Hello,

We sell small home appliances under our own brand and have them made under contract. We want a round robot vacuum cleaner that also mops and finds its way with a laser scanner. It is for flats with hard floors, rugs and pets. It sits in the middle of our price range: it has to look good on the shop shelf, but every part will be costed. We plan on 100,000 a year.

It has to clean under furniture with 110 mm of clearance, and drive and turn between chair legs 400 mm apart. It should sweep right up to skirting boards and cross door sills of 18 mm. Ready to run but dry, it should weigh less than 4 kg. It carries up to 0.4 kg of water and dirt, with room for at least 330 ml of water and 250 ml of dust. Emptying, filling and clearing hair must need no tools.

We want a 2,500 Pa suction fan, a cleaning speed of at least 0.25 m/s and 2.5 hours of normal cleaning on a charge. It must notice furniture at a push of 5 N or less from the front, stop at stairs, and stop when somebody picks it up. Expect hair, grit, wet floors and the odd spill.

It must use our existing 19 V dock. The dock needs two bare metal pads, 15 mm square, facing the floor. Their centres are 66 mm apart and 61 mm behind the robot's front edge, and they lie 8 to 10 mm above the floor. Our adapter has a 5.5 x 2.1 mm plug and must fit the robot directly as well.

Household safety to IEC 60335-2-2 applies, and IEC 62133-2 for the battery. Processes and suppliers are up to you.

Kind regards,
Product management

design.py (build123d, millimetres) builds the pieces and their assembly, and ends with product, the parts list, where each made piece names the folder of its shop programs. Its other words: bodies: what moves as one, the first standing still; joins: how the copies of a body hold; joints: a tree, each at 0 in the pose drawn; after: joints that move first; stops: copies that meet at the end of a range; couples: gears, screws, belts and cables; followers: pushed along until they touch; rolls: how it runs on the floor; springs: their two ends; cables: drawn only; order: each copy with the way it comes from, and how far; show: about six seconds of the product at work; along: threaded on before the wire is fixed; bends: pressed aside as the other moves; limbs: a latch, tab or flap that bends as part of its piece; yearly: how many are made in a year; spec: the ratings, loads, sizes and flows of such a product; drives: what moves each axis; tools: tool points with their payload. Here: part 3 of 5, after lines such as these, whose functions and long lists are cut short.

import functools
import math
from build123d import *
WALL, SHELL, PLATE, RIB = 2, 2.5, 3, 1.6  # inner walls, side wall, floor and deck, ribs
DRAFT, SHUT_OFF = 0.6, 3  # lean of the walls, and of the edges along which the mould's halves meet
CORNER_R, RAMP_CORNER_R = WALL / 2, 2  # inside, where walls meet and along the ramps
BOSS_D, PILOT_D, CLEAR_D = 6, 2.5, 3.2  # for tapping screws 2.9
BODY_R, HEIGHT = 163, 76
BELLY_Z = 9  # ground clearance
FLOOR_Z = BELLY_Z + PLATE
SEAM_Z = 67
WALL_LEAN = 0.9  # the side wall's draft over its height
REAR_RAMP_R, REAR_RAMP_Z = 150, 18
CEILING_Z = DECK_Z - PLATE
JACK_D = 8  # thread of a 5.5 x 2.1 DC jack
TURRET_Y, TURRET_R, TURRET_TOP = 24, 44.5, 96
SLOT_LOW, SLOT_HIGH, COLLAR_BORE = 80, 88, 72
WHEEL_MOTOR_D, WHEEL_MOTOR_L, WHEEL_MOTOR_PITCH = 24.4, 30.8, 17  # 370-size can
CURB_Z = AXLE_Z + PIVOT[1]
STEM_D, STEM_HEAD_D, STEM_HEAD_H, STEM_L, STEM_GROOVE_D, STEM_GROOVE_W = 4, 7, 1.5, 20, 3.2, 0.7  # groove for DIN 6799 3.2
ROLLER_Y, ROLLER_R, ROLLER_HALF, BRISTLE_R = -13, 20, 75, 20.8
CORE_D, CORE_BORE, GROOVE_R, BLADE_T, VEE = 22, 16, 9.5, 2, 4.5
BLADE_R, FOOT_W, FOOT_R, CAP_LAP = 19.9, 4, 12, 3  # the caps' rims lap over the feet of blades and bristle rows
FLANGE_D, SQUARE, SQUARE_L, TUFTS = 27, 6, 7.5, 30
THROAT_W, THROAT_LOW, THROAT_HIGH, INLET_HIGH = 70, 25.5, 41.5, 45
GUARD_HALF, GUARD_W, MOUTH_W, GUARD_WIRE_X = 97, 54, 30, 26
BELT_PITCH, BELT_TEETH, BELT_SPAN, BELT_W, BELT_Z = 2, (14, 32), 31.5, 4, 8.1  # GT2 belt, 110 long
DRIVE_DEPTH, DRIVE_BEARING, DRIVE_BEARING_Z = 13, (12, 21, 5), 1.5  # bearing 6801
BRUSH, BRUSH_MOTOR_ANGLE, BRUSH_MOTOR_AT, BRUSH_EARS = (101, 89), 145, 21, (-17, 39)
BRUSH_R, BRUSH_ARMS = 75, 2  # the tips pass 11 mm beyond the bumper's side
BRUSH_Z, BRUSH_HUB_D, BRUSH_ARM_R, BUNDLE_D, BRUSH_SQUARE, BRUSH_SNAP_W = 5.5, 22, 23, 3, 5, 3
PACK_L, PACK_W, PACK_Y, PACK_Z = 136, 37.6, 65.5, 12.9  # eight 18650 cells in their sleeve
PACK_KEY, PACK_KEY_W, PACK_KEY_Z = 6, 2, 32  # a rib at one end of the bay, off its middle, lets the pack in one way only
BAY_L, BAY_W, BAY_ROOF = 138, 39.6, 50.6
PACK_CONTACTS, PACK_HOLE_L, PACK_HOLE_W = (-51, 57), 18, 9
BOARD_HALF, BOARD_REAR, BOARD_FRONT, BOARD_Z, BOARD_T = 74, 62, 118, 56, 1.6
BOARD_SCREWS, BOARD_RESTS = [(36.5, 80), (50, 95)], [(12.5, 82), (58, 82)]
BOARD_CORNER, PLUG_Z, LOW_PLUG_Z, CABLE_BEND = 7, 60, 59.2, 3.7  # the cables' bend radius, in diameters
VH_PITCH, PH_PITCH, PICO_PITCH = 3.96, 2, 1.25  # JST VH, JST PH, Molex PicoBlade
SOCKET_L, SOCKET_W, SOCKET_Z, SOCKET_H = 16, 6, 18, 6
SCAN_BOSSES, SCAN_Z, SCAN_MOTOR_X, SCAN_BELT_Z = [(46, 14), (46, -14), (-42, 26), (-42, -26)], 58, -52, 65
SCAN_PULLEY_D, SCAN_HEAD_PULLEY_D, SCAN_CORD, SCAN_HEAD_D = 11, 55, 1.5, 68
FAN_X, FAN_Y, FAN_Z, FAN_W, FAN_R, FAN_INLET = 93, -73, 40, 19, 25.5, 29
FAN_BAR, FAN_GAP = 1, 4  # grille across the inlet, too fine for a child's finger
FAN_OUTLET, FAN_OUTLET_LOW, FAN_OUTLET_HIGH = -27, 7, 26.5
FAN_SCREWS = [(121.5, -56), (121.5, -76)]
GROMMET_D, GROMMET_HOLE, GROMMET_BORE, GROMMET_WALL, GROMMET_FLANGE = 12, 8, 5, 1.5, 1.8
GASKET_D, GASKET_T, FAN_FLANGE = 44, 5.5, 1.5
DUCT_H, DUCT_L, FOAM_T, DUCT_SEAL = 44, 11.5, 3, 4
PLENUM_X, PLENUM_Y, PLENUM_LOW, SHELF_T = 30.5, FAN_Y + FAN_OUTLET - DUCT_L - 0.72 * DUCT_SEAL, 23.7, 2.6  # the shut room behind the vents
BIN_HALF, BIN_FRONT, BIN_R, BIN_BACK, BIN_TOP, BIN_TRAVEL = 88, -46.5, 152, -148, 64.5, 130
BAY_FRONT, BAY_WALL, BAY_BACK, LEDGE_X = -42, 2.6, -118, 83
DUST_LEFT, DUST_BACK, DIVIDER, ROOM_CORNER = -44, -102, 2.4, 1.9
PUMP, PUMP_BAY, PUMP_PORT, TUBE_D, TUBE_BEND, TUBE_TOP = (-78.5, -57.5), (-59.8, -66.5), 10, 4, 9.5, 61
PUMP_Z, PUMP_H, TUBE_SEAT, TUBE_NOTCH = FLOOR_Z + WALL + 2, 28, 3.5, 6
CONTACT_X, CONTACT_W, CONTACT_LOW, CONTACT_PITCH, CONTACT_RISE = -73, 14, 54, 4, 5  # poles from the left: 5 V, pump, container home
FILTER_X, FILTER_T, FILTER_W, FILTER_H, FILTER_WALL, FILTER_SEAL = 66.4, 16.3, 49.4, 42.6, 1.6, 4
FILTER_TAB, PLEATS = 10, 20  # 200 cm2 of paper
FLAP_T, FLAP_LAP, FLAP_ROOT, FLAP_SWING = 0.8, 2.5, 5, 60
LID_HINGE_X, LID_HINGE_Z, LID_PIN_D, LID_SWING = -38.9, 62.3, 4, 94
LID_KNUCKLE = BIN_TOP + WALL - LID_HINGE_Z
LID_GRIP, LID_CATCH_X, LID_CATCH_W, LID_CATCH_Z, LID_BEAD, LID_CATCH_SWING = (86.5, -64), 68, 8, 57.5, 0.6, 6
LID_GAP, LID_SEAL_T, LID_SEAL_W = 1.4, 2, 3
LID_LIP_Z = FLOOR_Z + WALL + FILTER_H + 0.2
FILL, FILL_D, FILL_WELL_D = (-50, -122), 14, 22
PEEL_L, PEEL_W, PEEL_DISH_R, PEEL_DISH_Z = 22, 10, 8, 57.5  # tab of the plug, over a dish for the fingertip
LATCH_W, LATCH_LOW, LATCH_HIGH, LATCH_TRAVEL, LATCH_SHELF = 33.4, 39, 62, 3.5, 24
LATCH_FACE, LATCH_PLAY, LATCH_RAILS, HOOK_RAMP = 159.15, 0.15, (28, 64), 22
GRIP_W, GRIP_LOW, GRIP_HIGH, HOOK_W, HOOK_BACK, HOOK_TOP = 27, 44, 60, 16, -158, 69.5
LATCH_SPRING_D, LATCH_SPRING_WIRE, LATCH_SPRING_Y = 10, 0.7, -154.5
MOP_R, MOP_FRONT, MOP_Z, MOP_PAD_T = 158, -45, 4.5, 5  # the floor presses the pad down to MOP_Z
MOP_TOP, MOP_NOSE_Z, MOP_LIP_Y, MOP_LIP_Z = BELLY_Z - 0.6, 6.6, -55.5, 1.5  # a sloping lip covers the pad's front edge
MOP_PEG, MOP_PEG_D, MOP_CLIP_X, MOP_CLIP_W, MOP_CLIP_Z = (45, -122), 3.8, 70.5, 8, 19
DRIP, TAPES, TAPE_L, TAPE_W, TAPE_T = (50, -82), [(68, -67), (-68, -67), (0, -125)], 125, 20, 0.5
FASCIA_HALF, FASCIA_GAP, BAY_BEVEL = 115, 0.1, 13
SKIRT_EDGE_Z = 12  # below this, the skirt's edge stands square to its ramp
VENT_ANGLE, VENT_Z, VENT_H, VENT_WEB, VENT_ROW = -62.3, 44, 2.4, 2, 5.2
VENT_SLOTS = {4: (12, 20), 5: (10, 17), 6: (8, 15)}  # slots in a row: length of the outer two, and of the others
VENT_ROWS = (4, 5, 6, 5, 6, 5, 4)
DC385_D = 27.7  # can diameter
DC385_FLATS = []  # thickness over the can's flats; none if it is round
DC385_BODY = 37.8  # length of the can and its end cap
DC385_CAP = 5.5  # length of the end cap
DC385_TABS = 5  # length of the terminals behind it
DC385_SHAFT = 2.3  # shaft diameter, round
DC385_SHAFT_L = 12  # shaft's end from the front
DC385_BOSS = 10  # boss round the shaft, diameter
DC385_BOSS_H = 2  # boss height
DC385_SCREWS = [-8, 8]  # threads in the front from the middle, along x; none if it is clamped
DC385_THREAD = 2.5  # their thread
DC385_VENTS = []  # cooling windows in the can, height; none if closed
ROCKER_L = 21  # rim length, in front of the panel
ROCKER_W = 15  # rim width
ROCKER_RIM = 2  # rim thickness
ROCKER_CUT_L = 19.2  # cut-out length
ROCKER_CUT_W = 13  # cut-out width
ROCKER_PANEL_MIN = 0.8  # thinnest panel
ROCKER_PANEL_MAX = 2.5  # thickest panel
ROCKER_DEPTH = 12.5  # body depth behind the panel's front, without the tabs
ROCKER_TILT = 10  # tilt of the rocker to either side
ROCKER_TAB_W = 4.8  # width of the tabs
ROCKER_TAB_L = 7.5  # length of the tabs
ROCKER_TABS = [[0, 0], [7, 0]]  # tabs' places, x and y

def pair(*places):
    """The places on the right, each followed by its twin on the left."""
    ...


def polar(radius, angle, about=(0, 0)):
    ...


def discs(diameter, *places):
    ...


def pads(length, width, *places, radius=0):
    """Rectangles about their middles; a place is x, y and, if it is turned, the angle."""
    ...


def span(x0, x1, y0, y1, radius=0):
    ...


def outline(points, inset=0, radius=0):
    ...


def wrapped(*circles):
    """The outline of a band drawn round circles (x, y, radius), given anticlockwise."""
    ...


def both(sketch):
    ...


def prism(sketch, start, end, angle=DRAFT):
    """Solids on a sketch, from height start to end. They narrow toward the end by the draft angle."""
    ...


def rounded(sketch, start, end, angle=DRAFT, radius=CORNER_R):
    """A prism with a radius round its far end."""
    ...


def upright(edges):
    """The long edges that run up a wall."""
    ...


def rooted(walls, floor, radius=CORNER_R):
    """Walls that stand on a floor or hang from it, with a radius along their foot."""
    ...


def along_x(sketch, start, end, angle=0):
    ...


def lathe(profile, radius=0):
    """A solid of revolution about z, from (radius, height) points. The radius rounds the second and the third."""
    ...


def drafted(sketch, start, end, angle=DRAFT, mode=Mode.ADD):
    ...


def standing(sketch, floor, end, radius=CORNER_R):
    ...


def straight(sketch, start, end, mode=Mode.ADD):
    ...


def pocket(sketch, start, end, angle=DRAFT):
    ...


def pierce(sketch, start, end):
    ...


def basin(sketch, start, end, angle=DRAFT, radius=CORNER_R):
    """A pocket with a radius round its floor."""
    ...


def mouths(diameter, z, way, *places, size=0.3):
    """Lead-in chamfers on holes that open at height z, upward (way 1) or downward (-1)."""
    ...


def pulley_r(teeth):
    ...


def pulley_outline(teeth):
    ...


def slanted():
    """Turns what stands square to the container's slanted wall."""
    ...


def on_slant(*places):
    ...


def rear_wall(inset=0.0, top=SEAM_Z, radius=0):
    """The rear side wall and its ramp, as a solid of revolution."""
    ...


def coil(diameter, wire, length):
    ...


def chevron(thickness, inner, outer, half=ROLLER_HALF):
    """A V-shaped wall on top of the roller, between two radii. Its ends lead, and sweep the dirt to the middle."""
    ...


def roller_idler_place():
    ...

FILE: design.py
def make_roller_pulley():
    bore, _, width = DRIVE_BEARING
    shoulder = DRIVE_BEARING_Z + width
    with BuildPart() as pulley:
        straight(discs(bore + 0.09), DRIVE_BEARING_Z - 1.2, shoulder)
        chamfer(pulley.edges().sort_by(Axis.Z)[0], 0.4)
        straight(discs(bore + 2), shoulder, shoulder + 0.4)
        straight(discs(2 * pulley_r(BELT_TEETH[1]) + 3), shoulder + 0.4, BELT_Z - 0.2)
        straight(pulley_outline(BELT_TEETH[1]), BELT_Z - 0.2, DRIVE_DEPTH - 0.5)
        pocket(discs(15), DRIVE_DEPTH, BELT_Z + 0.6)
        drafted(discs(4), BELT_Z, DRIVE_DEPTH + WALL)
        pocket(pads(SQUARE + 0.3, SQUARE + 0.3, radius=0.6), 0, shoulder)
    return pulley.part


# ---------------------------------------------------------------- side brush

def bundles(reach):
    return [Rot(0, 0, 360 / BRUSH_ARMS * k) * along_x(discs(BUNDLE_D, (0, BRUSH_Z)), BRUSH_HUB_D / 2, reach) for k in range(BRUSH_ARMS)]


def make_brush_hub():
    with BuildPart() as hub:
        straight(discs(BRUSH_HUB_D), BRUSH_Z - 3, BRUSH_Z + 3)
        fillet(hub.edges().sort_by(Axis.Z)[0], 2)
        with PolarLocations(0, BRUSH_ARMS):
            add(along_x(discs(5.6, (0, BRUSH_Z)), BRUSH_HUB_D / 2 - 1.5, BRUSH_ARM_R))
        add(lathe([(5.2, BRUSH_Z + 3), (5.3, BRUSH_Z - 1), (8.9, BRUSH_Z - 1), (9, BRUSH_Z + 3)]), mode=Mode.SUBTRACT)
        low, top, face = BRUSH_Z - 1, BRUSH_Z + 3, BRUSH_SQUARE / 2
        pierce(pads(BRUSH_SQUARE + 0.1, BRUSH_SQUARE + 0.1) + pads(BRUSH_SNAP_W + 1, 12), low, top)
        profile = [(face + 0.2, low - 1), (face + 1, low - 1), (face + 1, top), (face + 0.3, top), (face - 0.3, top - 0.6), (face - 0.3, top - 0.9), (face + 0.2, top - 1.4)]
        for side in (1, -1):  # snap arms round the shaft's neck; their 45 degree ramps let go at about 8 N each
            add(along_x(outline([(side * y, z) for y, z in profile]), -BRUSH_SNAP_W / 2, BRUSH_SNAP_W / 2))
        pierce(pads(BRUSH_SNAP_W, 1.8, (0, face - 0.7), (0, 0.7 - face)), BRUSH_Z - 3, low)  # windows under their barbs
        add(bundles(BRUSH_ARM_R), mode=Mode.SUBTRACT)
    return hub.part


# ---------------------------------------------------------------- air way: x forward, y up from the fan's axis, z outward

def make_fan_gasket():
    with BuildPart() as gasket:
        with BuildSketch():
            Circle(GASKET_D / 2)
            Circle(FAN_INLET / 2, mode=Mode.SUBTRACT)
        extrude(amount=GASKET_T)
    return gasket.part


def duct_outline(inset=0.0):
    top = (FAN_OUTLET_HIGH - FAN_OUTLET_LOW) / 2 + 1.5
    return span(inset - FAN_W / 2 - 1.5, FAN_W / 2 + 1.5 - inset, top - DUCT_H + inset, top - inset, max(2.8 - inset, 1))

def make_exhaust_duct():
    """Spreads the fan's jet over the foam. z points rearward from the outlet."""
    high = FAN_OUTLET_HIGH - FAN_OUTLET_LOW
    with BuildPart() as duct:
        straight(pads(FAN_W + 3, high + 3, radius=2.8), -3, 0)
        drafted(duct_outline(), 0, DUCT_L)
        pierce(pads(FAN_W + 0.1, high + 0.1), -3, 0)
        pierce(pads(FAN_W - 3, high - 3), 0, 1.5)
        basin(duct_outline(2), DUCT_L, 1.5, radius=0.75)
        pierce(duct_outline(1.25), DUCT_L - FOAM_T, DUCT_L)
    return duct.part


def make_exhaust_foam():
    with BuildPart() as foam:  # open-cell
        straight(duct_outline(1.3), 0, FOAM_T)
    return foam.part


def make_exhaust_seal():
    with BuildPart() as seal:  # squeezed by 28 % against the rim of the room behind the vents
        straight(duct_outline(), 0, DUCT_SEAL)
        pierce(duct_outline(DUCT_SEAL), 0, DUCT_SEAL)
    return seal.part


# ---------------------------------------------------------------- water and dust container

def beyond_slant(inset=0.0):
    return slanted() * span(BIN_HALF - inset, 140, BIN_BACK, 0)


def bin_outline(inset=0.0):
    with BuildSketch() as plan:
        add(span(-BIN_HALF + inset, BIN_HALF - inset, BIN_BACK + inset, BIN_FRONT - inset))
        Circle(BIN_R - inset, mode=Mode.INTERSECT)
        add(beyond_slant(inset), mode=Mode.SUBTRACT)
        fillet(plan.vertices().group_by(Axis.Y)[-1], 3.5 - inset) if inset < 3 else None
    return plan.sketch


def water_room(inset=0.0):
    with BuildSketch() as plan:
        add(bin_outline(WALL + inset))
        add(span(DUST_LEFT - DIVIDER - inset, 100, DUST_BACK - DIVIDER - inset, 0), mode=Mode.SUBTRACT)
        add(span(-100, PUMP_BAY[0] + 1.5 + inset, PUMP_BAY[1] - 1.5 - inset, 0), mode=Mode.SUBTRACT)
        fillet(plan.vertices(), ROOM_CORNER - inset)
    return plan.sketch


def bin_inlet(reach):
    return Plane.XZ * prism(span(-THROAT_W / 2, THROAT_W / 2, THROAT_LOW - 1.5, INLET_HIGH, 3), -BIN_FRONT - reach, -BIN_FRONT + WALL + 1, 0)


def bin_outlet(reach):
    x, y = on_slant((BIN_HALF - 1, FAN_Y))[0]
    return along_x(discs(FAN_INLET, (y, FAN_Z)), x - 2 * WALL, BIN_HALF + reach)


def clip_seats(reach):
    """Recesses in the front wall, for the mop plate's hooks."""
    return [Plane.XZ * prism(span(x - MOP_CLIP_W / 2 - 0.4, x + MOP_CLIP_W / 2 + 0.4, MOP_CLIP_Z, MOP_CLIP_Z + 3.6), -BIN_FRONT - reach, -BIN_FRONT + 1.2, 0) for x in (MOP_CLIP_X, -MOP_CLIP_X)]


def bin_notches():
    """For the contact block, the front pin of the lid, and the fingertip that lifts the lid."""
    notches = [(pads(CONTACT_W + 0.2, 6, (CONTACT_X, BIN_FRONT)), CONTACT_LOW), (pads(LID_PIN_D + 0.05, 6, (LID_HINGE_X, BIN_FRONT)), LID_HINGE_Z - LID_PIN_D / 2 - 0.1),
               (slanted() * pads(6, 11.6, (BIN_HALF, LID_GRIP[1] + 7)), BIN_TOP - 3.5)]
    return [prism(sill, z, BIN_TOP, -SHUT_OFF) for sill, z in notches]


def dust_outline(inset=0.0):
    with BuildSketch() as plan:
        add(span(DUST_LEFT + inset, 100, DUST_BACK + inset, BIN_FRONT - WALL - inset))
        add(beyond_slant(WALL + inset), mode=Mode.SUBTRACT)
        fillet(plan.vertices(), ROOM_CORNER - inset) if inset < ROOM_CORNER else None
    return plan.sketch


def tube_seat():
    """Where the pump's tube passes the water's wall, squeezed by 12 %."""
    return along_x(discs(TUBE_SEAT, (PUMP[1], TUBE_TOP)), PUMP_BAY[0] - 1, PUMP_BAY[0] + 4)


def make_container():
    bottom, inner_front = FLOOR_Z + WALL, BIN_FRONT - WALL
    with BuildPart() as container:
        add(rounded(bin_outline(), BIN_TOP, FLOOR_Z, radius=WALL))
        basin(dust_outline(), BIN_TOP, bottom)
        basin(water_room(), BIN_TOP, bottom)
        basin(span(-BIN_HALF + WALL, PUMP_BAY[0], PUMP_BAY[1], inner_front, ROOM_CORNER), BIN_TOP, bottom)
        drafted(slanted() * pads(2.4, 7.4, (FILTER_X - 1.2, FAN_Y + FILTER_W / 2 + 1.1)), bottom, bottom + FILTER_H - 1)  # guides of the filter
        fillet(upright(container.edges(Select.NEW)), RIB / 2)
        drafted(slanted() * pads(2.4, 4.6, (FILTER_X - 1.2, FAN_Y - FILTER_W / 2 + 0.4)), bottom, bottom + FILTER_H - 1)
        fillet(upright(container.edges(Select.NEW)).sort_by(Axis.X)[0], RIB / 2)  # the filter lies in its other corner
        drafted(slanted() * pads(2.4, 3, (FILTER_X + 4, FAN_Y - FILTER_W / 2 - 1.5)), bottom, bottom + FILTER_H - 1)
        drafted(slanted() * pads(RIB, 8, (FILTER_X - FILTER_TAB / 2, FAN_Y + 4)), bottom, bottom + 5)  # key: the filter's tab lands on it, if that is put in upside down
        drafted(slanted() * span(BIN_HALF - 3, FAN_X + 2, PLENUM_Y - WALL, PLENUM_Y + 0.2), BIN_TOP, PLENUM_LOW + SHELF_T)  # inner rim of the room behind the vents
        fillet(upright(container.edges(Select.NEW)), RIB / 2)
        drafted(pads(LID_CATCH_W + 2, 2 * LID_BEAD, (LID_CATCH_X, BIN_FRONT)), BIN_TOP, LID_CATCH_Z)  # bead for the lid's catch
        drafted(pads(2, 2.4, (PUMP[0], inner_front - 0.7), (PUMP[0], PUMP_BAY[1] + 0.7)), bottom, bottom + 12)  # cradle of the pump
        straight(discs(7, PUMP), bottom, PUMP_Z)
        standing(discs(MOP_PEG_D + 2 * WALL, *pair(MOP_PEG)), bottom, bottom + 6)  # blind, so that they hold water
        for peg in pair(MOP_PEG):
            basin(discs(MOP_PEG_D + 0.3, peg), FLOOR_Z, FLOOR_Z + 6)
        mouths(MOP_PEG_D + 0.3, FLOOR_Z, -1, *pair(MOP_PEG), size=0.5)
        pierce(discs(3.5, PUMP), FLOOR_Z, PUMP_Z)
        add([bin_inlet(1), bin_outlet(1), *clip_seats(1), *bin_notches(), tube_seat()], mode=Mode.SUBTRACT)
        pierce(pads(LID_PIN_D + 0.3, 2.6, (LID_HINGE_X, DUST_BACK)), LID_HINGE_Z - LID_PIN_D / 2 - 0.1, BIN_TOP)
        pocket(pads(5, TUBE_NOTCH, (PUMP_BAY[0] + 0.75, PUMP[1])), BIN_TOP, TUBE_TOP)
    return container.part


def make_inlet_flap():
    """Glued above the inlet, inside. The draught lifts it, and it falls shut when the fan stops. y = 0 is the line on which it bends."""
    with BuildPart() as flap:
        straight(span(-THROAT_W / 2 - FLAP_LAP, THROAT_W / 2 + FLAP_LAP, THROAT_LOW - INLET_HIGH - 2.5 - FLAP_LAP, FLAP_ROOT, 2), 0, FLAP_T)
    return flap.part


def make_tank_top():
    top = BIN_TOP + WALL
    dish = lambda grow: wrapped(*[(FILL[0] + x, FILL[1], PEEL_DISH_R + grow) for x in (PEEL_L - 1, PEEL_L + 10)])
    with BuildPart() as lid:
        with BuildSketch(Plane.XY.offset(BIN_TOP)):
            add(bin_outline())
            add(span(LID_HINGE_X - LID_KNUCKLE - 0.3, 100, DUST_BACK, BIN_FRONT - WALL), mode=Mode.SUBTRACT)
            add(span(LID_HINGE_X + LID_PIN_D / 2 + 0.7, 100, DUST_BACK - 0.9, 0), mode=Mode.SUBTRACT)
        extrude(amount=WALL)
        with BuildSketch(mode=Mode.PRIVATE) as lip:  # locates it for welding
            add(water_room(0.15))
            add(water_room(1.35), mode=Mode.SUBTRACT)
        straight(lip.sketch, BIN_TOP - 1.2, BIN_TOP)
        drafted(pads(1.5, TUBE_NOTCH, (PUMP_BAY[0] + 0.75, PUMP[1])), BIN_TOP, TUBE_TOP)  # tongue that is welded in over the tube
        add(tube_seat(), mode=Mode.SUBTRACT)
        drafted(discs(3.4, (PUMP[0], PUMP[1] - 4)), BIN_TOP, PUMP_Z + PUMP_H + 0.15)  # keeps the pump in its cradle
        straight(discs(FILL_WELL_D + 2 * WALL, FILL), BIN_TOP - WALL, BIN_TOP)
        add(rooted(rounded(dish(WALL), BIN_TOP, PEEL_DISH_Z - WALL, radius=CORNER_R + WALL), BIN_TOP))
        pierce(discs(FILL_WELL_D, FILL) + pads(PEEL_L, PEEL_W + 2, (FILL[0] + PEEL_L / 2, FILL[1])), BIN_TOP, top)
        basin(dish(0), top, PEEL_DISH_Z)
        pierce(discs(FILL_D, FILL), BIN_TOP - WALL, BIN_TOP)
    return lid.part


def make_fill_plug():
    r, vent = FILL_D / 2 + 0.3, 0.55  # the vent lets air in; the bead catches under the tank top
    with BuildPart() as plug:
        with BuildSketch(Plane.XZ):
            Polygon((vent, 0), (r - 2.2, 0), (r - 2.1, -4.5), (r - 0.8, -4.5), (r + 0.3, -WALL - 0.7), (r, -WALL - 0.2), (r, 0), (FILL_WELL_D / 2 - 1.5, 0), (FILL_WELL_D / 2 - 1.5, 1.8), (vent, 1.8), align=None)
        revolve()
        straight(span(2, PEEL_L, -PEEL_W / 2, PEEL_W / 2, 3), 0, 1.8)
    return plug.part


def lid_window(grow=0.0):
    """Behind the catch. It grows toward the catch."""
    return span(LID_CATCH_X - LID_CATCH_W / 2, LID_CATCH_X + LID_CATCH_W / 2, BIN_FRONT - 0.8, BIN_FRONT + LID_BEAD + 0.2 + grow)


def make_dust_lid():
    knuckle, front, back, hinge = LID_KNUCKLE, BIN_FRONT - WALL - 0.3, DUST_BACK + 0.3, (LID_HINGE_X, LID_HINGE_Z)
    with BuildPart() as lid:
        with BuildSketch(Plane.XY.offset(BIN_TOP)):
            add(bin_outline())
            add(span(LID_HINGE_X + knuckle + 0.6, 100, DUST_BACK - 0.6, 0), mode=Mode.INTERSECT)
            add(span(LID_HINGE_X, 0, back, front))
            add(span(LID_CATCH_X, LID_GRIP[0], LID_GRIP[1], BIN_FRONT, 3))  # finger lip, over the slanted wall
            add(pads(LID_CATCH_W + 4, 4, (LID_CATCH_X, BIN_FRONT)))
            add(lid_window(), mode=Mode.SUBTRACT)
        extrude(amount=WALL)
        inner, low = BIN_FRONT + LID_BEAD + 0.2, LID_CATCH_Z  # catch: 0.4 deep, on a 45 degree ramp, lets go at about 6 N
        catch = outline([(inner, BIN_TOP), (inner - 0.1, low + 0.2), (inner - 0.7, low - 0.4), (inner - 0.7, low - 0.8), (inner, low - 2.5), (inner + 1.05, low - 2.5), (inner + 1.2, BIN_TOP)])
        add(along_x(catch, 0, BIN_HALF) & prism(pads(LID_CATCH_W, 20, (LID_CATCH_X, BIN_FRONT)), BIN_TOP, low - 3, SHUT_OFF))
        with BuildSketch(Plane.XZ.offset(-front)):  # the edge curls round the hinge
            with Locations(hinge):
                Circle(knuckle)
                Circle(knuckle - WALL, mode=Mode.SUBTRACT)
                Rectangle(knuckle, knuckle, align=(Align.MAX, Align.MIN), mode=Mode.INTERSECT)
        extrude(amount=front - back)
        with BuildSketch(mode=Mode.PRIVATE) as lip:  # carries the seal below the pins, and holds the filter down
            add(dust_outline(LID_GAP))
            add(dust_outline(LID_GAP + RIB), mode=Mode.SUBTRACT)
        drafted(lip.sketch, LID_HINGE_Z, LID_LIP_Z)
        for edge, way in ((front, -1), (back, 1)):
            straight(span(LID_HINGE_X - 2.4, LID_HINGE_X + 6, edge, edge + way * LID_GAP), LID_HINGE_Z, BIN_TOP)  # cheek of the pin
            add(Plane.XZ * prism(discs(LID_PIN_D, hinge), -edge - way * LID_GAP, -edge + way * (1.6 - 0.2 * way), 0))
        root = prism(lip.sketch, LID_HINGE_Z, BIN_TOP, 0)
        add(root & prism(span(LID_HINGE_X - 2.4, 100, -BIN_R, 0), 0, HEIGHT, 0))
        add(rooted(root, BIN_TOP, RIB / 2) & prism(span(LID_HINGE_X, 100, -BIN_R, 0), 0, HEIGHT, 0))
    return lid.part


def make_filter_frame():
    with BuildPart() as frame:
        drafted(pads(FILTER_W, FILTER_H, radius=1), FILTER_T, 0)
        pocket(pads(FILTER_W - 2 * FILTER_WALL, FILTER_H - 2 * FILTER_WALL), FILTER_T, 1.5)
        straight(pads(1.8, 5, *pair((FILTER_W / 2 - 1.4, FILTER_H / 2 - 4.5))), -0.76, 0)  # lean it against the wall, whatever the draft of the guides
        drafted(pads(16, 1.8, (0, FILTER_H / 2 - 1.1)), 0, -FILTER_TAB)  # pull tab; turned to the wall, it keeps the filter from going in
        with GridLocations(15, 19, 3, 2):
            pierce(pads(13.4, 17.4, radius=1), 0, 1.5)
    return frame.part


def make_filter_seal():
    with BuildPart() as seal:  # squeezed by 30 % against the container's wall
        with BuildSketch():
            RectangleRounded(FILTER_W - 1.8, FILTER_H - 0.4, 2)
            RectangleRounded(FILTER_W - 1.8 - 2 * FILTER_SEAL, FILTER_H - 0.4 - 2 * FILTER_SEAL, 2, mode=Mode.SUBTRACT)
        extrude(amount=FILTER_SEAL)
    return seal.part


def vent_slots():
    """Each slot's two ends in x, and its height. The lengths are measured along the wall."""
    slots = []
    for row, count in enumerate(VENT_ROWS):
        outer, inner = VENT_SLOTS[count]
        lengths = [outer, *[inner] * (count - 2), outer]
        start = -(sum(lengths) + VENT_WEB * (count - 1)) / 2
        for length in lengths:
            slots.append((*[polar(BODY_R, VENT_ANGLE + math.degrees(arc / BODY_R))[0] for arc in (start, start + length)], VENT_Z + VENT_ROW * (row - (len(VENT_ROWS) - 1) / 2)))
            start += length + VENT_WEB
    return slots


def fascia_form():
    """The rear wall up to the cover's seam, under a flat cone that the mould parts on. Half of the cone's lean is left where the wall runs aslant."""
    top, middle, slope = SEAM_Z - 0.3, BODY_R - WALL / 2, math.tan(math.radians(2 * SHUT_OFF))
    return rear_wall(0, 2 * HEIGHT) & lathe([(0, 0), (middle + WALL, 0), (middle + WALL, top - slope * WALL), (0, top + slope * middle)])


def make_bin_fascia():
    guide, skirt = LATCH_W / 2 + 0.3, BIN_R + 0.3
    flare = SKIRT_EDGE_Z * (REAR_RAMP_Z - BELLY_Z) / (BODY_R - WALL_LEAN - REAR_RAMP_R)
    with BuildPart() as fascia:
        add(fascia_form())
        add([rear_wall(WALL, 2 * HEIGHT, RAMP_CORNER_R), lathe([(0, 0), (skirt + flare, 0), (skirt, SKIRT_EDGE_Z), (skirt, HEIGHT), (0, HEIGHT)])], mode=Mode.SUBTRACT)
        straight(span(-FASCIA_HALF + 0.2, FASCIA_HALF - 0.2, -180, 0), 0, HEIGHT, Mode.INTERSECT)
        with BuildPart():  # guides and shelf of the latch, and ribs, all welded to the container
            ribs = [*both(span(guide, guide + 1.6, LATCH_SHELF - WALL, BIN_TOP)), *both(span(PLENUM_X, PLENUM_X + RIB, LATCH_SHELF - WALL, BIN_TOP))]
            add(Plane.XZ * prism(ribs, BODY_R, -BIN_BACK - 8))
            add(Plane.XZ * prism(span(-guide - 1, guide + 1, LATCH_SHELF - 1.7, LATCH_SHELF), BODY_R, -BIN_BACK - 1))
            add(Plane.XZ * prism(both(span(LATCH_SPRING_D / 2 + 0.3, LATCH_SPRING_D / 2 + 1.7, LATCH_SHELF - 1, LATCH_SHELF + 4)), BODY_R, -BIN_BACK - 1))
            add(Plane.XZ * prism(both(span(guide - WALL, guide + 1, LATCH_SHELF - 1, BIN_TOP - 0.2)), BODY_R, LATCH_FACE + LATCH_PLAY))
            add(rear_wall(WALL / 2), mode=Mode.INTERSECT)
            pocket(bin_outline(), BIN_TOP, FLOOR_Z)
        fillet(upright(fascia.edges(Select.NEW)).filter_by(lambda edge: abs(edge.center().X) > guide + 1), RIB / 2)
        with BuildPart():  # floor, roof and outer rim of the room that leads the fan's air to the right vents
            edge, top = FASCIA_HALF - 0.3, SEAM_Z - 0.4
            walls = span(PLENUM_X + 0.4, edge, PLENUM_LOW, top) - span(0, edge - SHELF_T, PLENUM_LOW + SHELF_T, top - SHELF_T)
            add(Plane.XZ * prism(walls, BODY_R, -PLENUM_Y - 6))
            add(rear_wall(WALL / 2), mode=Mode.INTERSECT)
            pocket(bin_outline(), BIN_TOP, FLOOR_Z)
            pierce(bin_outline(), BIN_TOP, SEAM_Z)
            pierce(slanted() * span(0, 140, PLENUM_Y, 0) + outline([(80, -124), (BIN_HALF + 0.05, -124), (BIN_HALF + 0.35, -100), (80, -100)]), 0, SEAM_Z)
        fillet(fascia.edges(Select.NEW).sort_by(SortBy.LENGTH)[-4:].sort_by(Axis.Z)[:3], RIB / 2)  # both sides of the floor, and under the roof
        with BuildSketch(Plane.XZ.offset(BODY_R + 1)):
            for left, right, z in vent_slots():
                with Locations(*pair(((left + right) / 2, z))):
                    SlotOverall(right - left, VENT_H)
            add(span(-GRIP_W / 2 - 0.3, GRIP_W / 2 + 0.3, GRIP_LOW - LATCH_TRAVEL, GRIP_HIGH, 2))
        extrude(amount=-50, mode=Mode.SUBTRACT)
    return fascia.part


def make_bin_latch():
    """x across, y up, z rearward."""
    front, face, back = -BIN_BACK + 0.3, LATCH_FACE, -HOOK_BACK
    wall = lambda z: -BIN_BACK - (BIN_TOP - z) * math.tan(math.radians(DRAFT)) + LATCH_PLAY  # along the container's rear wall
    with BuildPart() as latch:
        drafted(span(-LATCH_W / 2, LATCH_W / 2, LATCH_LOW, LATCH_HIGH, 1), face, front)
        straight(span(-GRIP_W / 2, GRIP_W / 2, GRIP_LOW, GRIP_HIGH, 2), face, face + 3)
        pocket(span(-GRIP_W / 2 + 1.5, GRIP_W / 2 - 1.5, GRIP_LOW + 1.5, GRIP_HIGH - 1.5, 1.5), face + 3, front + 1.8)  # finger pocket
        pocket(span(1.6 - LATCH_W / 2, LATCH_W / 2 - 1.6, LATCH_LOW + 1.8, GRIP_LOW - 0.3), face, front + 1.8)
        rail = outline([(0, wall(0)), (HEIGHT, wall(HEIGHT)), (HEIGHT, face), (0, face)])
        add(along_x(rail, -LATCH_W, LATCH_W) & prism(both(span(LATCH_W / 2 - 1.7, LATCH_W / 2 + 0.1, *LATCH_RAILS)), face, front - 2))  # long guides, so that it can't cock
        foot = back - 0.6 - 3 / math.tan(math.radians(HOOK_RAMP))
        hook = outline([(LATCH_HIGH - 1, back), (LATCH_HIGH - 1, foot), (HOOK_TOP - 3.1, foot), (HOOK_TOP - 3, foot + 0.2), (HOOK_TOP, back - 0.6), (HOOK_TOP, back)])
        ribs = prism(pads(WALL, 2 * HEIGHT, *pair((HOOK_W / 2 - 1.1, 0)), (0, 0)), back, front) + prism(pads(HOOK_W, 2 * HEIGHT + 2), back, back - WALL)
        add(along_x(hook, -HOOK_W, HOOK_W) & ribs)
        straight(both(span(LATCH_SPRING_D / 2 + 0.3, LATCH_SPRING_D / 2 + 1.7, LATCH_LOW - 2.5, LATCH_LOW + 0.5)), -HOOK_BACK - 3, -HOOK_BACK)  # cheeks of the spring
    return latch.part


def make_latch_spring():
    return coil(LATCH_SPRING_D, LATCH_SPRING_WIRE, LATCH_LOW - LATCH_SHELF - 0.04)


def mop_outline(inset=0.0, front=MOP_FRONT):
    with BuildSketch() as plan:
        Circle(MOP_R - inset)
        add(span(-180, 180, -180, front - inset), mode=Mode.INTERSECT)
        fillet(plan.vertices(), 8 - inset)
    return plan.sketch


def mop_clips():
    """Each clip's x, its profile in y and z, the y of its window and the height of its barb.
    Two hook into the container's front wall. The third rides over the fascia's skirt, and lets go when the rear rim is pulled with about 15 N."""
    y, z, r, deck = BIN_FRONT, MOP_CLIP_Z + 0.1, -BIN_R, MOP_Z + SHELL
    hook = [(y - 0.1, deck), (MOP_FRONT - 0.1, deck), (y + 0.9, z + 3), (y + 0.2, z + 3), (y - 1, z + 0.5), (y - 1, z), (y - 0.25, z)]
    rider = [(r + 0.2, deck), (r + 1.3, deck), (r + 1.1, 17), (r + 0.3, 17), (r - 1, 14.7), (r - 1, 14.4), (r + 0.1, 13.2)]
    return [(MOP_CLIP_X, hook, y - 0.1, z), (-MOP_CLIP_X, hook, y - 0.1, z), (0, rider, r + 0.2, 14.4)]


def clip_window(x, y, grow=0.0):
    return span(x - MOP_CLIP_W / 2, x + MOP_CLIP_W / 2, y - 2, y + grow)


def barb_room(x, y, z):
    """The room under a barb. It narrows upward with its clip."""
    return prism(clip_window(x, y, 0.7), MOP_Z + SHELL, z, SHUT_OFF)


def make_mop_plate():
    """Clips on and off by hand, for dry floors and carpets."""
    deck, feed, (drip_x, drip_y) = MOP_Z + SHELL, PUMP[1], DRIP
    with BuildPart() as plate:
        drafted(mop_outline(), MOP_TOP, MOP_LIP_Z)
        add(along_x(outline([(MOP_FRONT, MOP_NOSE_Z), (MOP_LIP_Y + WALL, MOP_LIP_Z), (MOP_FRONT, MOP_LIP_Z)]), -MOP_R, MOP_R), mode=Mode.SUBTRACT)
        pocket(span(-180, 180, -180, MOP_LIP_Y), MOP_LIP_Z, MOP_Z)
        pierce(mop_outline(1.6, MOP_FRONT - 0.8), deck, MOP_TOP)
        pocket(pads(2 * MOP_R - 30, 3, (0, MOP_LIP_Y + 3.7)), deck, MOP_Z + 0.6)  # cores the lip
        straight(pads(1.3, 29, *pair((20, -100), (60, -100))), deck, MOP_TOP)
        straight(pads(220, 1.3, (0, -95)), deck, MOP_TOP)
        straight(pads(TAPE_L + 4, TAPE_W + 4, *TAPES, radius=4), deck, MOP_TOP)
        with BuildSketch(mode=Mode.PRIVATE) as gutter:  # takes the pump's water to the middle, and from there to both holes
            for grow, mode in ((4, Mode.ADD), (2.5, Mode.SUBTRACT)):
                add(span(PUMP[0] - grow, grow, feed - grow, feed + grow), mode=mode)
                add(span(-grow, grow, drip_y, feed), mode=mode)
                add(span(-drip_x - grow, drip_x + grow, drip_y - grow, drip_y + grow), mode=mode)
        drafted(gutter.sketch, deck, FLOOR_Z)
        drafted(discs(7, *pair(MOP_PEG)), deck, FLOOR_Z)
        drafted(discs(MOP_PEG_D, *pair(MOP_PEG)), FLOOR_Z, FLOOR_Z + 5)
        pocket(discs(3.4, *pair(MOP_PEG)), MOP_Z, FLOOR_Z - WALL)
        for x, profile, y, z in mop_clips():
            pierce(clip_window(x, y), MOP_LIP_Z, deck)
            add(barb_room(x, y, z), mode=Mode.SUBTRACT)
            add(along_x(outline(profile), x - MOP_CLIP_W, x + MOP_CLIP_W) & prism(pads(MOP_CLIP_W, 20, (x, y)), deck, 30, SHUT_OFF))
        pocket(pads(TAPE_L + 1, TAPE_W + 1, *TAPES, radius=3), MOP_Z, MOP_PAD_T + 2 * TAPE_T)
        pierce(discs(2, *pair(DRIP)), MOP_Z, deck)
    return plate.part


def make_mop_pad():
    with BuildPart() as pad:
        straight(mop_outline(-1, MOP_LIP_Y - 1.3), 0, MOP_PAD_T)
    return pad.part


# ---------------------------------------------------------------- main board

def board_corners():
    return [(BOARD_HALF, BOARD_REAR), (BOARD_HALF, BOARD_FRONT - BOARD_CORNER), (BOARD_HALF - BOARD_CORNER, BOARD_FRONT), (BOARD_CORNER - BOARD_HALF, BOARD_FRONT), (-BOARD_HALF, BOARD_FRONT - BOARD_CORNER), (-BOARD_HALF, BOARD_REAR)]


def make_main_board():
    with BuildPart() as board:
        with BuildSketch():
            Polygon(*board_corners(), align=None)
            with Locations(*pair(*BOARD_SCREWS)):
                Circle(1.35, mode=Mode.SUBTRACT)
        extrude(amount=BOARD_T)
    return board.part


# ---------------------------------------------------------------- bought parts

def pan_screw(d, length, head, high, point):
    with BuildPart() as screw:
        add(lathe([(0, -length), (d / 2 - (0.4 * d if point else 0.3), -length), (d / 2, -length + (point or 0.3)), (d / 2, 0), (head / 2, 0), (head / 2, 0.55 * high), (0.32 * head, high), (0, high)]))
        pierce(pads(0.55 * head, 0.13 * head, (0, 0, 0), (0, 0, 90)), 0.35 * high, high)
    return screw.part


@functools.cache
def make_tapping_screw(d, length):
    return pan_screw(d, length, 1.9 * d, 0.83 * d, 0.8 * d)


@functools.cache
def make_machine_screw(length):
    return pan_screw(2.5, length, 5, 2.1, 0)  # ISO 7045 M2.5


def make_countersunk_screw():
    with BuildPart() as screw:  # ISO 7050 ST2.9 x 9.5
        add(lathe([(0, -9.5), (0.3, -9.5), (1.45, -7.2), (1.45, -1.35), (2.75, -0.05), (0, -0.05)]))
        pierce(pads(3, 0.7, (0, 0, 0), (0, 0, 90)), -1.2, 0)
    return screw.part


@functools.cache
def make_ring(bore, outside, width):
    with BuildPart() as ring:
        with BuildSketch():
            Circle(outside / 2)
            Circle(bore / 2, mode=Mode.SUBTRACT)
        extrude(amount=width)
    return ring.part


def make_inner_ring(bore, outside, width):
    return make_ring(bore, bore + 0.32 * (outside - bore), width)


def make_outer_ring(bore, outside, width):
    inner, race = (bore + 0.32 * (outside - bore)) / 2 + 0.05, (outside - 0.3 * (outside - bore)) / 2
    with BuildPart() as ring:  # with its shields
        add(lathe([(race, 0), (outside / 2, 0), (outside / 2, width), (race, width), (race, width - 0.3), (inner, width - 0.3), (inner, 0.3), (race, 0.3)]))
    return ring.part


@functools.cache
def make_dowel(d, length):
    with BuildPart() as pin:
        straight(discs(d), 0, length)
        chamfer(pin.edges().filter_by(GeomType.CIRCLE), d / 10)
    return pin.part


def make_e_clip():
    with BuildPart() as clip:  # DIN 6799 3.2
        with BuildSketch():
            Circle(3.5)
            Circle(STEM_GROOVE_D / 2, mode=Mode.SUBTRACT)
            Rectangle(4, 2.7, align=(Align.MIN, Align.CENTER), mode=Mode.SUBTRACT)
        extrude(amount=0.6)
    return clip.part


def motor_can(d, length, boss, boss_h, shaft, pitch):
    """A brushed motor: front face on z = 0, threads along y."""
    with BuildPart() as motor:
        straight(discs(d), 3 - length, 0)
        fillet(motor.edges().sort_by(Axis.Z)[-1], 0.9)
        straight(discs(d - 1), -length, 3 - length)
        straight(discs(boss), -length - 1.2, boss_h)
        straight(pads(2.4, 0.4, (0, d / 3), (0, -d / 3)), -length - 2.5, -length)  # terminals
        pierce(discs(shaft + 0.06), -length - 2, boss_h)
        pierce(discs(2.5, (0, pitch / 2), (0, -pitch / 2)), -3.5, 0)
    return motor.part


def make_wheel_motor():
    board = -WHEEL_MOTOR_L - 2.5
    with BuildPart() as motor:
        add(motor_can(WHEEL_MOTOR_D, WHEEL_MOTOR_L, 6.4, 1.7, 2, WHEEL_MOTOR_PITCH))
        straight(discs(22), board - 1, board)  # Hall board
        straight(pads(2.4, 4, (8.2, 0)), board - 4, board - 1)
        straight(pads(3.4, 10, (-8, 0)), board - 4.5, board - 1)  # its socket
        pierce(discs(4), board - 1, board)
    return motor.part


def make_wheel_motor_shaft():
    with BuildPart() as shaft:
        straight(discs(2), -WHEEL_MOTOR_L - 7, 8)
        straight(discs(11.6), -WHEEL_MOTOR_L - 7, -WHEEL_MOTOR_L - 4.2)  # eight-pole magnet
    return shaft.part


def make_roller_belt():
    small, large, idler = pulley_r(BELT_TEETH[0]), pulley_r(BELT_TEETH[1]), roller_idler_place()
    heading, lean = math.degrees(math.atan2(idler[1], idler[0])), math.degrees(math.acos((large - small) / BELT_SPAN))
    with BuildPart() as belt:
        with BuildSketch():
            add(wrapped((0, 0, large + 0.65), (*idler, small + 0.65)))
            add(wrapped((0, 0, large + 0.02), (*idler, small + 0.02)), mode=Mode.SUBTRACT)
            for side in (1, -1):
                start = polar(large, heading + side * lean)
                add(discs(1.1, *[polar(BELT_PITCH * k, heading + side * (lean - 90), start) for k in range(3, 14)]))
        extrude(amount=BELT_W)
    return belt.part


def make_bristle_row():
    pitch = 2 * ROLLER_HALF / TUFTS
    spots = [(x, 2 * VEE * abs(x) / ROLLER_HALF - VEE) for x in (pitch * (k + 0.5) - ROLLER_HALF for k in range(TUFTS)) if abs(abs(x) - GUARD_WIRE_X) > pitch / 2 and abs(x) < ROLLER_HALF - pitch]
    with BuildPart() as row:
        add(chevron(BLADE_T, GROOVE_R + 0.02, FOOT_R))
        for x, y in spots:
            foot, tip = math.sqrt((CORE_D / 2 + 0.5) ** 2 - y * y), math.sqrt(BRISTLE_R ** 2 - (abs(y) + 1.7) ** 2)
            drafted(discs(1.7, (x, y)), foot, tip, -5)
    return row.part


def make_brush_tuft():
    root, reach = BRUSH_ARM_R + 2, BRUSH_R - BRUSH_ARM_R - 2
    with BuildSketch() as fan:
        Polygon((-1, -1), (reach, -5), (reach, 5), (-1, 1), align=None)
        for k in range(4):
            Polygon((6, 0.55 * (k - 1.5)), (reach + 1, 2.2 * (k - 1.5) - 0.5), (reach + 1, 2.2 * (k - 1.5) + 0.5), align=None, mode=Mode.SUBTRACT)
    with BuildPart() as tuft:
        add(bundles(root)[0])
        with Locations(Location((root, 0, BRUSH_Z - 0.3), (0, math.degrees(math.asin((BRUSH_Z - 1) / reach)), 0))):
            straight(fan.sketch, -0.6, 0.6)
        with Locations(Location((root, 0, BRUSH_Z + 0.6), (0, -9, 0))):  # the upward tuft, against hair
            straight(span(-1, 14, -0.6, 0.6), -0.4, 0.4)
    return tuft.part


def make_brush_gearmotor():
    """The output on the origin, the motor toward +x."""
    top = CURB_Z + 4
    with BuildPart() as unit:
        straight(wrapped((0, 0, 13), (BRUSH_MOTOR_AT, 0, 14)), FLOOR_Z + WALL + 0.3, top)
        straight(wrapped((BRUSH_EARS[0], 0, 3.8), (BRUSH_EARS[1], 0, 3.8)), CURB_Z, CURB_Z + WALL)
        straight(discs(9.7), BELLY_Z, FLOOR_Z + WALL + 0.3)
        straight(discs(27, (BRUSH_MOTOR_AT, 0)), top, top + 19)
        straight(discs(26, (BRUSH_MOTOR_AT, 0)), top + 19, top + 22)
        straight([*discs(7, (BRUSH_MOTOR_AT, 0)).faces(), *pads(2.4, 0.4, (BRUSH_MOTOR_AT, 9), (BRUSH_MOTOR_AT, -9)).faces()], top + 22, top + 24)
        pierce(discs(7.3), BELLY_Z, top - 3)
        pierce(discs(CLEAR_D, *[(x, 0) for x in BRUSH_EARS]), CURB_Z, top)
    return unit.part


def make_brush_shaft():
    with BuildPart() as shaft:
        straight(discs(7.2), BRUSH_Z + 3.3, CURB_Z + 0.9)
        straight(pads(BRUSH_SQUARE, BRUSH_SQUARE), BRUSH_Z - 1, BRUSH_Z + 1.7)
        straight(pads(BRUSH_SQUARE - 0.8, BRUSH_SQUARE - 0.8), BRUSH_Z + 1.7, BRUSH_Z + 3.3)  # neck, for the hub's snap arms
    return shaft.part


def make_fan_housing():
    def scroll(inset):
        with BuildSketch() as plan:
            with Locations((1, FAN_OUTLET_HIGH - FAN_R)):
                Circle(FAN_R - inset)
            add(span(FAN_OUTLET - inset, 1, FAN_OUTLET_LOW + inset, FAN_OUTLET_HIGH - inset))
        return plan.sketch

    ear_top = CURB_Z + GROMMET_FLANGE + GROMMET_WALL - FAN_Z
    with BuildPart() as housing:
        straight(scroll(0), 0, FAN_W)
        pierce(scroll(1.5), 1.5, FAN_W - 1.5)
        straight(discs(GASKET_D), -FAN_FLANGE, 0)
        pierce(discs(FAN_INLET), -FAN_FLANGE, 1.5)
        straight(pads(FAN_BAR, FAN_INLET + 4, *[(n * (FAN_BAR + FAN_GAP), 0) for n in range(-2, 3)]) & discs(FAN_INLET + 1), -FAN_FLANGE, 1.5)  # grille
        straight(discs(27), FAN_W, FAN_W + 2.5)  # stator plate and driver
        straight(pads(10, 4, (6, 9)), FAN_W + 2.5, FAN_W + 6)  # its socket
        straight(discs(8), FAN_W - 6, FAN_W)
        pierce(discs(3.06), FAN_W - 6, FAN_W)
        for x, y in FAN_SCREWS:
            with BuildSketch(Plane.XZ.offset(-ear_top)):
                add(span(y - FAN_Y - GROMMET_D / 2, y - FAN_Y + GROMMET_D / 2, FAN_W - 1, x - FAN_X))
                add(discs(GROMMET_D, (y - FAN_Y, x - FAN_X)))
                add(discs(GROMMET_HOLE, (y - FAN_Y, x - FAN_X)), mode=Mode.SUBTRACT)
            extrude(amount=GROMMET_WALL)
    return housing.part


def make_fan_impeller():
    with BuildPart() as impeller:
        add(lathe([(0, 7), (7, 8), (11, 11), (21, 11), (21, 12), (11, 12), (11, 17), (9, 17), (9, 12), (1.5, 12), (1.5, FAN_W - 0.2), (0, FAN_W - 0.2)]))  # back plate, rotor cup and shaft
        with PolarLocations(0, 9):
            straight(outline([(12, 0), (16.5, -2.5), (19.6, -7), (20, -6.2), (17, -1.8), (12.3, 0.8)]), 3, 11)
        add(lathe([(14, 2.2), (21, 2.2), (21, 3), (14, 3)]))
    return impeller.part


def make_fan_grommet():
    with BuildPart() as grommet:
        straight(discs(GROMMET_D), 0, GROMMET_FLANGE)
        straight(discs(GROMMET_HOLE), GROMMET_FLANGE, GROMMET_FLANGE + GROMMET_WALL)
        straight(discs(GROMMET_D), GROMMET_FLANGE + GROMMET_WALL, GROMMET_WALL + 2 * GROMMET_FLANGE)
        pierce(discs(GROMMET_BORE), 0, GROMMET_WALL + 2 * GROMMET_FLANGE)
    return grommet.part


def make_scanner_frame():
    top, motor = SCAN_Z + WALL, (SCAN_MOTOR_X, 0)
    with BuildPart() as frame:
        with BuildSketch(Plane.XY.offset(SCAN_Z)):
            add(wrapped((0, 0, 33), (*motor, 14)))
            for x, y in SCAN_BOSSES:
                add(wrapped((x / 2, y / 2, 7), (x, y, 4)))
            add(discs(CLEAR_D, *SCAN_BOSSES), mode=Mode.SUBTRACT)
            add(discs(6.2, motor), mode=Mode.SUBTRACT)
        extrude(amount=WALL)
        add(lathe([(17, top), (20.5, top), (20.5, top + 8), (18.5, top + 8), (18.5, top + 1), (17, top + 1)]))  # seat of the bearing
        add(lathe([(3, top), (9.5, top), (9.5, top + 2.5), (3, top + 2.5)]))  # sending coil
        straight(pads(3, 6, (30.6, 0)), top, top + 3)  # index sensor
        straight(pads(34, 26, (-4, 0)), SCAN_Z - 1.2, SCAN_Z)  # base board
        straight(pads(12, 5, (-4, 9)), SCAN_Z - 4.5, SCAN_Z - 1.2)  # its socket
    return frame.part


def make_scanner_head():
    r, pulley, seat = SCAN_HEAD_D / 2, SCAN_HEAD_PULLEY_D / 2, SCAN_Z + WALL + 1
    groove, eye_z = SCAN_CORD / 2 + 0.02, (SLOT_LOW + SLOT_HIGH) / 2
    with BuildPart() as head:
        add(lathe([(0, seat + 2.5), (10.5, seat + 2.5), (10.5, seat), (12.5, seat), (12.5, seat + 7), (14, seat + 7), (14, seat + 8), (24, seat + 8), (24, seat + 1), (pulley + 0.8, seat + 1),
                   (pulley + 0.8, SCAN_BELT_Z - 1.2), (pulley - groove, SCAN_BELT_Z - groove), (pulley - groove, SCAN_BELT_Z + groove), (pulley + 0.8, SCAN_BELT_Z + 1.2), (pulley + 0.8, seat + 8),
                   (r, seat + 8), (r, TURRET_TOP - 5), (r - 1.5, TURRET_TOP - 3.5), (0, TURRET_TOP - 3.5)]))
        add([Plane.XZ * prism(discs(d, (x, eye_z)), -r + 7, -r - 1, 0) for x, d in ((-12, 5), (11, 7.5))], mode=Mode.SUBTRACT)  # laser and lens
    return head.part


def make_scanner_motor():
    with BuildPart() as motor:
        straight(discs(24.4), -12.3, 0)
        straight(discs(6), -13.5, 1.2)
        straight(pads(0.4, 2.4, (8, 0), (-8, 0)), -14.8, -12.3)
        pierce(discs(2.06), -10, 1.2)
    return motor.part


def make_scanner_pulley():
    r, z, groove = SCAN_PULLEY_D / 2, SCAN_BELT_Z - SCAN_Z, SCAN_CORD / 2 + 0.02
    with BuildPart() as pulley:  # on the motor's shaft
        add(lathe([(0, -9.9), (1, -9.9), (1, z - 3.5), (3, z - 3.5), (3, z - 2), (r + 0.8, z - 2), (r + 0.8, z - 1.2), (r - groove, z - groove), (r - groove, z + groove), (r + 0.8, z + 1.2), (r + 0.8, z + 2), (0, z + 2)]))
    return pulley.part

def make_scanner_belt():
    with BuildPart() as belt:
        with BuildSketch():
            for grow, mode in ((SCAN_CORD / 2, Mode.ADD), (-SCAN_CORD / 2, Mode.SUBTRACT)):
                add(wrapped((0, 0, SCAN_HEAD_PULLEY_D / 2 + grow), (SCAN_MOTOR_X, 0, SCAN_PULLEY_D / 2 + grow)), mode=mode)
        extrude(amount=SCAN_CORD / 2, both=True)
        fillet([edge for level in (0, -1) for edge in belt.edges().group_by(Axis.Z)[level]], 0.45 * SCAN_CORD)
    return belt.part


def make_battery():
    with BuildPart() as pack:
        add(along_x(pads(PACK_W, PACK_W, (0, PACK_W / 2), radius=9.2), -PACK_L / 2, PACK_L / 2))
        fillet([edge for end in (0, -1) for edge in pack.faces().sort_by(Axis.X)[end].edges()], 2)
        pierce(pads(5, PACK_KEY_W + 1.4, (PACK_L / 2, PACK_KEY)), PACK_KEY_Z - PACK_Z - 1, PACK_W)  # key slot in the end cap
    return pack.part


def make_pack_contacts():
    """Snaps up into the roof of the battery bay; z = 0 lies under its flange."""
    end = PACK_HOLE_L / 2
    wing = [(end - 3.4, 4), (end - 2.2, 4), (end - 2.2, 8), (end - 1.3, 8), (end - 0.2, PLATE + 0.05), (end + 0.4, PLATE + 0.05), (end - 0.9, 9), (end - 3.4, 9)]
    with BuildPart() as block:
        straight(pads(PACK_HOLE_L + 4, PACK_HOLE_W + 3, radius=1), 0, 1)
        straight(pads(PACK_HOLE_L - 0.3, PACK_HOLE_W - 0.3), 1, PLATE - 0.5)
        straight(pads(PACK_HOLE_L - 4.4, PACK_HOLE_W - 0.3), PLATE - 0.5, 4.5)
        add(Plane.XZ * prism(both(outline(wing)), -2, 2, 0))
        straight(pads(2.4, 3, *[(n * VH_PITCH, 2) for n in (-1, 0, 1)]), PACK_Z + PACK_W - BAY_ROOF, 0)
    return block.part


def make_floor_sensor():
    edge = SOCKET_L / 2 - 1.6
    leg = [(edge - 0.8, SOCKET_H), (edge - 0.8, -3), (edge - 0.1, -3), (edge + 0.5, -2), (edge + 0.5, -1.6), (edge, -1.6), (edge, SOCKET_H)]
    with BuildPart() as sensor:
        straight(pads(SOCKET_L - 0.2, SOCKET_W - 0.2, radius=0.5), 0, SOCKET_H + 1.5)
        pierce(both(span(edge - 1.6, SOCKET_L, -1.8, 1.8)), 0, SOCKET_H)
        add(Plane.XZ * prism(both(outline(leg)), -1.3, 1.3, 0))  # snap legs
        straight(pads(8, 4), SOCKET_H + 1.5, SOCKET_H + 4)  # its socket
        straight(discs(3.4, (2.6, 0), (-2.6, 0)), -1.4, 0)  # lenses
    return sensor.part


def make_bumper_eye():
    with BuildPart() as sensor:
        straight(pads(10, 8, radius=1), -3, 0)
        straight(pads(6, 3, (0, -1)), -4.2, -3)  # its socket
    return sensor.part


def make_optical_switch():
    with BuildPart() as gate:
        straight(pads(4, 7), 0, 4.4)
        pierce(pads(4, 2.8), 0.9, 4.4)
    return gate.part


def make_rocker_housing():
    with BuildPart() as housing:
        with Locations((0, 0, ROCKER_RIM / 2)):
            Box(ROCKER_L, ROCKER_W, ROCKER_RIM)
        fillet(housing.edges().filter_by(Axis.Z), 1)
        chamfer(housing.faces().sort_by(Axis.Z)[-1].edges(), 0.5)
        with Locations((0, 0, -ROCKER_DEPTH / 2)):
            Box(ROCKER_CUT_L - 0.3, ROCKER_CUT_W - 0.3, ROCKER_DEPTH)
        with BuildSketch(Plane.XZ):  # snap wedges at both ends; their slopes take every panel thickness
            end = ROCKER_CUT_L / 2 - 0.2
            Polygon((end, -ROCKER_PANEL_MIN), (end + 0.75, -ROCKER_PANEL_MAX - 0.4), (end, -ROCKER_DEPTH * 0.65), align=None)
            mirror(about=Plane.YZ)
        extrude(amount=ROCKER_CUT_W * 0.22, both=True)
        with Locations((0, 0, -2.5 - ROCKER_L / 10)):  # well for the rocker
            Box(ROCKER_CUT_L - 2.3, ROCKER_CUT_W - 1.7, ROCKER_L, align=(Align.CENTER, Align.CENTER, Align.MIN), mode=Mode.SUBTRACT)
        with Locations(Location((0, 0, ROCKER_RIM / 2), (90, 0, 0))):
            Cylinder(0.65, ROCKER_CUT_W - 0.8, mode=Mode.SUBTRACT)  # the rocker's pivots snap in here
        with Locations(*[(x, y, -ROCKER_DEPTH - ROCKER_TAB_L / 2) for x, y in ROCKER_TABS]):
            Box(0.8, ROCKER_TAB_W, ROCKER_TAB_L)
        with Locations(*[Location((x, y, -ROCKER_DEPTH - ROCKER_TAB_L * 0.6), (0, 90, 0)) for x, y in ROCKER_TABS]):
            Cylinder(ROCKER_TAB_W / 7, 2, mode=Mode.SUBTRACT)
    return housing.part


def make_rocker():
    r, slope = ROCKER_CUT_L / 2 - 1.3, math.tan(math.radians(ROCKER_TILT))
    top = ROCKER_RIM / 2 + 0.3  # height of the V's bottom above the pivot
    with BuildPart() as level:
        with BuildSketch(Plane.XZ):
            Circle(r)
            Polygon((0, top), (r, top + r * slope), (r, -2), (-r, -2), (-r, top + r * slope), align=None, mode=Mode.INTERSECT)
        extrude(amount=ROCKER_CUT_W / 2 - 1, both=True)
        with Locations(Location((0, 0, 0), (90, 0, 0))):
            Cylinder(0.6, ROCKER_CUT_W - 0.9)
    with BuildPart() as rocker:
        with Locations(Location((0, 0, ROCKER_RIM / 2), (0, -ROCKER_TILT, 0))):
            add(level.part)
    return rocker.part


def make_jack():
    with BuildPart() as jack:
        add(lathe([(0, -13), (3.25, -13), (3.25, -8), (4, -8), (4, 0), (5, 0), (5, 2), (2.85, 2), (2.85, -7), (1, -7), (1, 1), (0, 1)]))
    return jack.part


def make_jack_nut():
    with BuildPart() as nut:
        with BuildSketch():
            RegularPolygon(6.5, 6, major_radius=False, rotation=30)
            Circle(JACK_D / 2, mode=Mode.SUBTRACT)
        extrude(amount=4)
    return nut.part


def contact_block(neck, top):
    """Slides down into a notch: flanges on both faces of the wall."""
    with BuildPart() as block:
        straight(pads(CONTACT_W, neck), 0, top)
        straight(pads(CONTACT_W + 4, 0.8, (0, neck / 2 + 0.4), (0, -neck / 2 - 0.4)), 0, top)
    return block.part


def make_bay_contacts():
    neck = BAY_WALL - 0.8
    reach = BAY_FRONT - BAY_WALL / 2 - BIN_FRONT - 0.8
    with BuildPart() as block:
        add(contact_block(neck, CEILING_Z - CONTACT_LOW - 0.1))
        add(Plane.XZ * prism(discs(2, *[(n * CONTACT_PITCH, CONTACT_RISE) for n in (-1, 0, 1)]), 0, reach, 0))
    return block.part


def make_bin_contacts():
    return contact_block(WALL + 0.2, BIN_TOP - CONTACT_LOW - 0.1)


def make_pump():
    with BuildPart() as pump:
        straight(span(-6.5, PUMP_PORT + 3.5, -7, 7, 3), 0, 10)
        straight(discs(12), 10, PUMP_H)
        straight(discs(3.2), -5.5, 0)  # outlet
        straight(discs(2.4, (PUMP_PORT, 0)), 10, 15)  # inlet
        pierce(discs(1.6), -5.5, 5)
        pierce(discs(1.4, (PUMP_PORT, 0)), 4, 15)
        add(along_x(discs(1.2, (0, 4.8)), 0, PUMP_PORT), mode=Mode.SUBTRACT)
    return pump.part


def make_pump_tube():
    bend_z, foot = TUBE_TOP - TUBE_BEND, FLOOR_Z + WALL
    with BuildPart() as tube:
        with BuildLine(Plane.XZ):
            Line((0, foot + 12.5), (0, bend_z))
            ThreePointArc((0, bend_z), (TUBE_BEND, TUBE_TOP), (2 * TUBE_BEND, bend_z))
            Line((2 * TUBE_BEND, bend_z), (2 * TUBE_BEND, foot + 1.5))
        with BuildSketch(Plane.XY.offset(foot + 12.5)):
            Circle(TUBE_D / 2)
            Circle(TUBE_D / 4, mode=Mode.SUBTRACT)
        sweep()
    return tube.part


def make_hepa_filter():
    w, h, depth, folds = FILTER_W - 2 * FILTER_WALL - 0.3, FILTER_H - 2 * FILTER_WALL - 0.3, FILTER_T - 2, 2 * PLEATS
    zigzag = [(w * (k / folds - 0.5), 0 if k % 2 else depth - 2.4) for k in range(folds + 1)]
    with BuildPart() as hepa:
        add(Plane.XZ * prism(outline(zigzag + [(x, z + 2) for x, z in zigzag[::-1]]), -h / 2, h / 2, 0))
        with BuildSketch():  # rim
            Rectangle(w, h)
            Rectangle(w - 1.6, h - 1.6, mode=Mode.SUBTRACT)
        extrude(amount=depth)
        with BuildSketch(Plane.XY.offset(depth)):  # land of the seal
            Rectangle(w, h)
            Rectangle(w - 7, h - 7, mode=Mode.SUBTRACT)
        extrude(amount=-0.8)
    return hepa.part


def make_filter_mesh():
    with BuildPart() as mesh:
        straight(pads(FILTER_W - 2 * FILTER_WALL - 0.4, FILTER_H - 2 * FILTER_WALL - 0.4), 0, 0.5)
    return mesh.part


def make_tape():
    with BuildPart() as tape:
        straight(pads(TAPE_L, TAPE_W, radius=3), 0, TAPE_T)
    return tape.part


def make_lid_seal():
    with BuildPart() as seal:  # squeezed by a third against the dust room's walls
        straight(dust_outline(LID_GAP - LID_SEAL_T), 0, LID_SEAL_W)
        pierce(dust_outline(LID_GAP), 0, LID_SEAL_W)
    return seal.part


def dc385_helper(width, top, length):
    with BuildSketch(Plane.XY.offset(top)) as outline:
        Circle(width / 2)
        for flats in DC385_FLATS:
            Rectangle(width + 1, flats + width - DC385_D, mode=Mode.INTERSECT)
    return extrude(outline.sketch, -length)


def make_dc385_motor():
    top = Align.CENTER, Align.CENTER, Align.MAX
    with BuildPart() as motor:
        add(dc385_helper(DC385_D, 0, DC385_BODY - DC385_CAP))
        fillet(motor.faces().sort_by(Axis.Z)[-1].edges(), 0.9)  # the can is drawn from sheet
        add(dc385_helper(DC385_D - 1, DC385_CAP - DC385_BODY, DC385_CAP))  # plastic end cap
        Cylinder(DC385_BOSS / 2, DC385_BOSS_H, align=(Align.CENTER, Align.CENTER, Align.MIN))
        Cylinder(DC385_SHAFT / 2 + 0.02, 2 * DC385_BOSS_H + 2, mode=Mode.SUBTRACT)
        with Locations((0, 0, -DC385_BODY)):
            Cylinder(DC385_BOSS / 2, DC385_TABS / 2, align=top)  # rear bearing
        with Locations((-DC385_D * 0.33, 0, -DC385_BODY), (DC385_D * 0.33, 0, -DC385_BODY)):
            Box(0.4, DC385_D * 0.1, DC385_TABS, align=top)  # terminals
        for x in DC385_SCREWS:
            with Locations((x, 0, 0)):
                Cylinder(DC385_THREAD / 2, 8, mode=Mode.SUBTRACT)
        for high in DC385_VENTS:
            with Locations((0, DC385_D / 2, -high), (0, -DC385_D / 2, -high)):
                Box(DC385_D * 0.35, 4, high, mode=Mode.SUBTRACT)
    return motor.part


def make_dc385_shaft():
    with BuildPart() as shaft:
        with Locations((0, 0, -DC385_BOSS_H - 0.9)):
            Cylinder(DC385_SHAFT / 2, DC385_SHAFT_L + DC385_BOSS_H + 0.9, align=(Align.CENTER, Align.CENTER, Align.MIN))
        chamfer(shaft.edges().group_by(Axis.Z)[-1], 0.2)
    return shaft.part
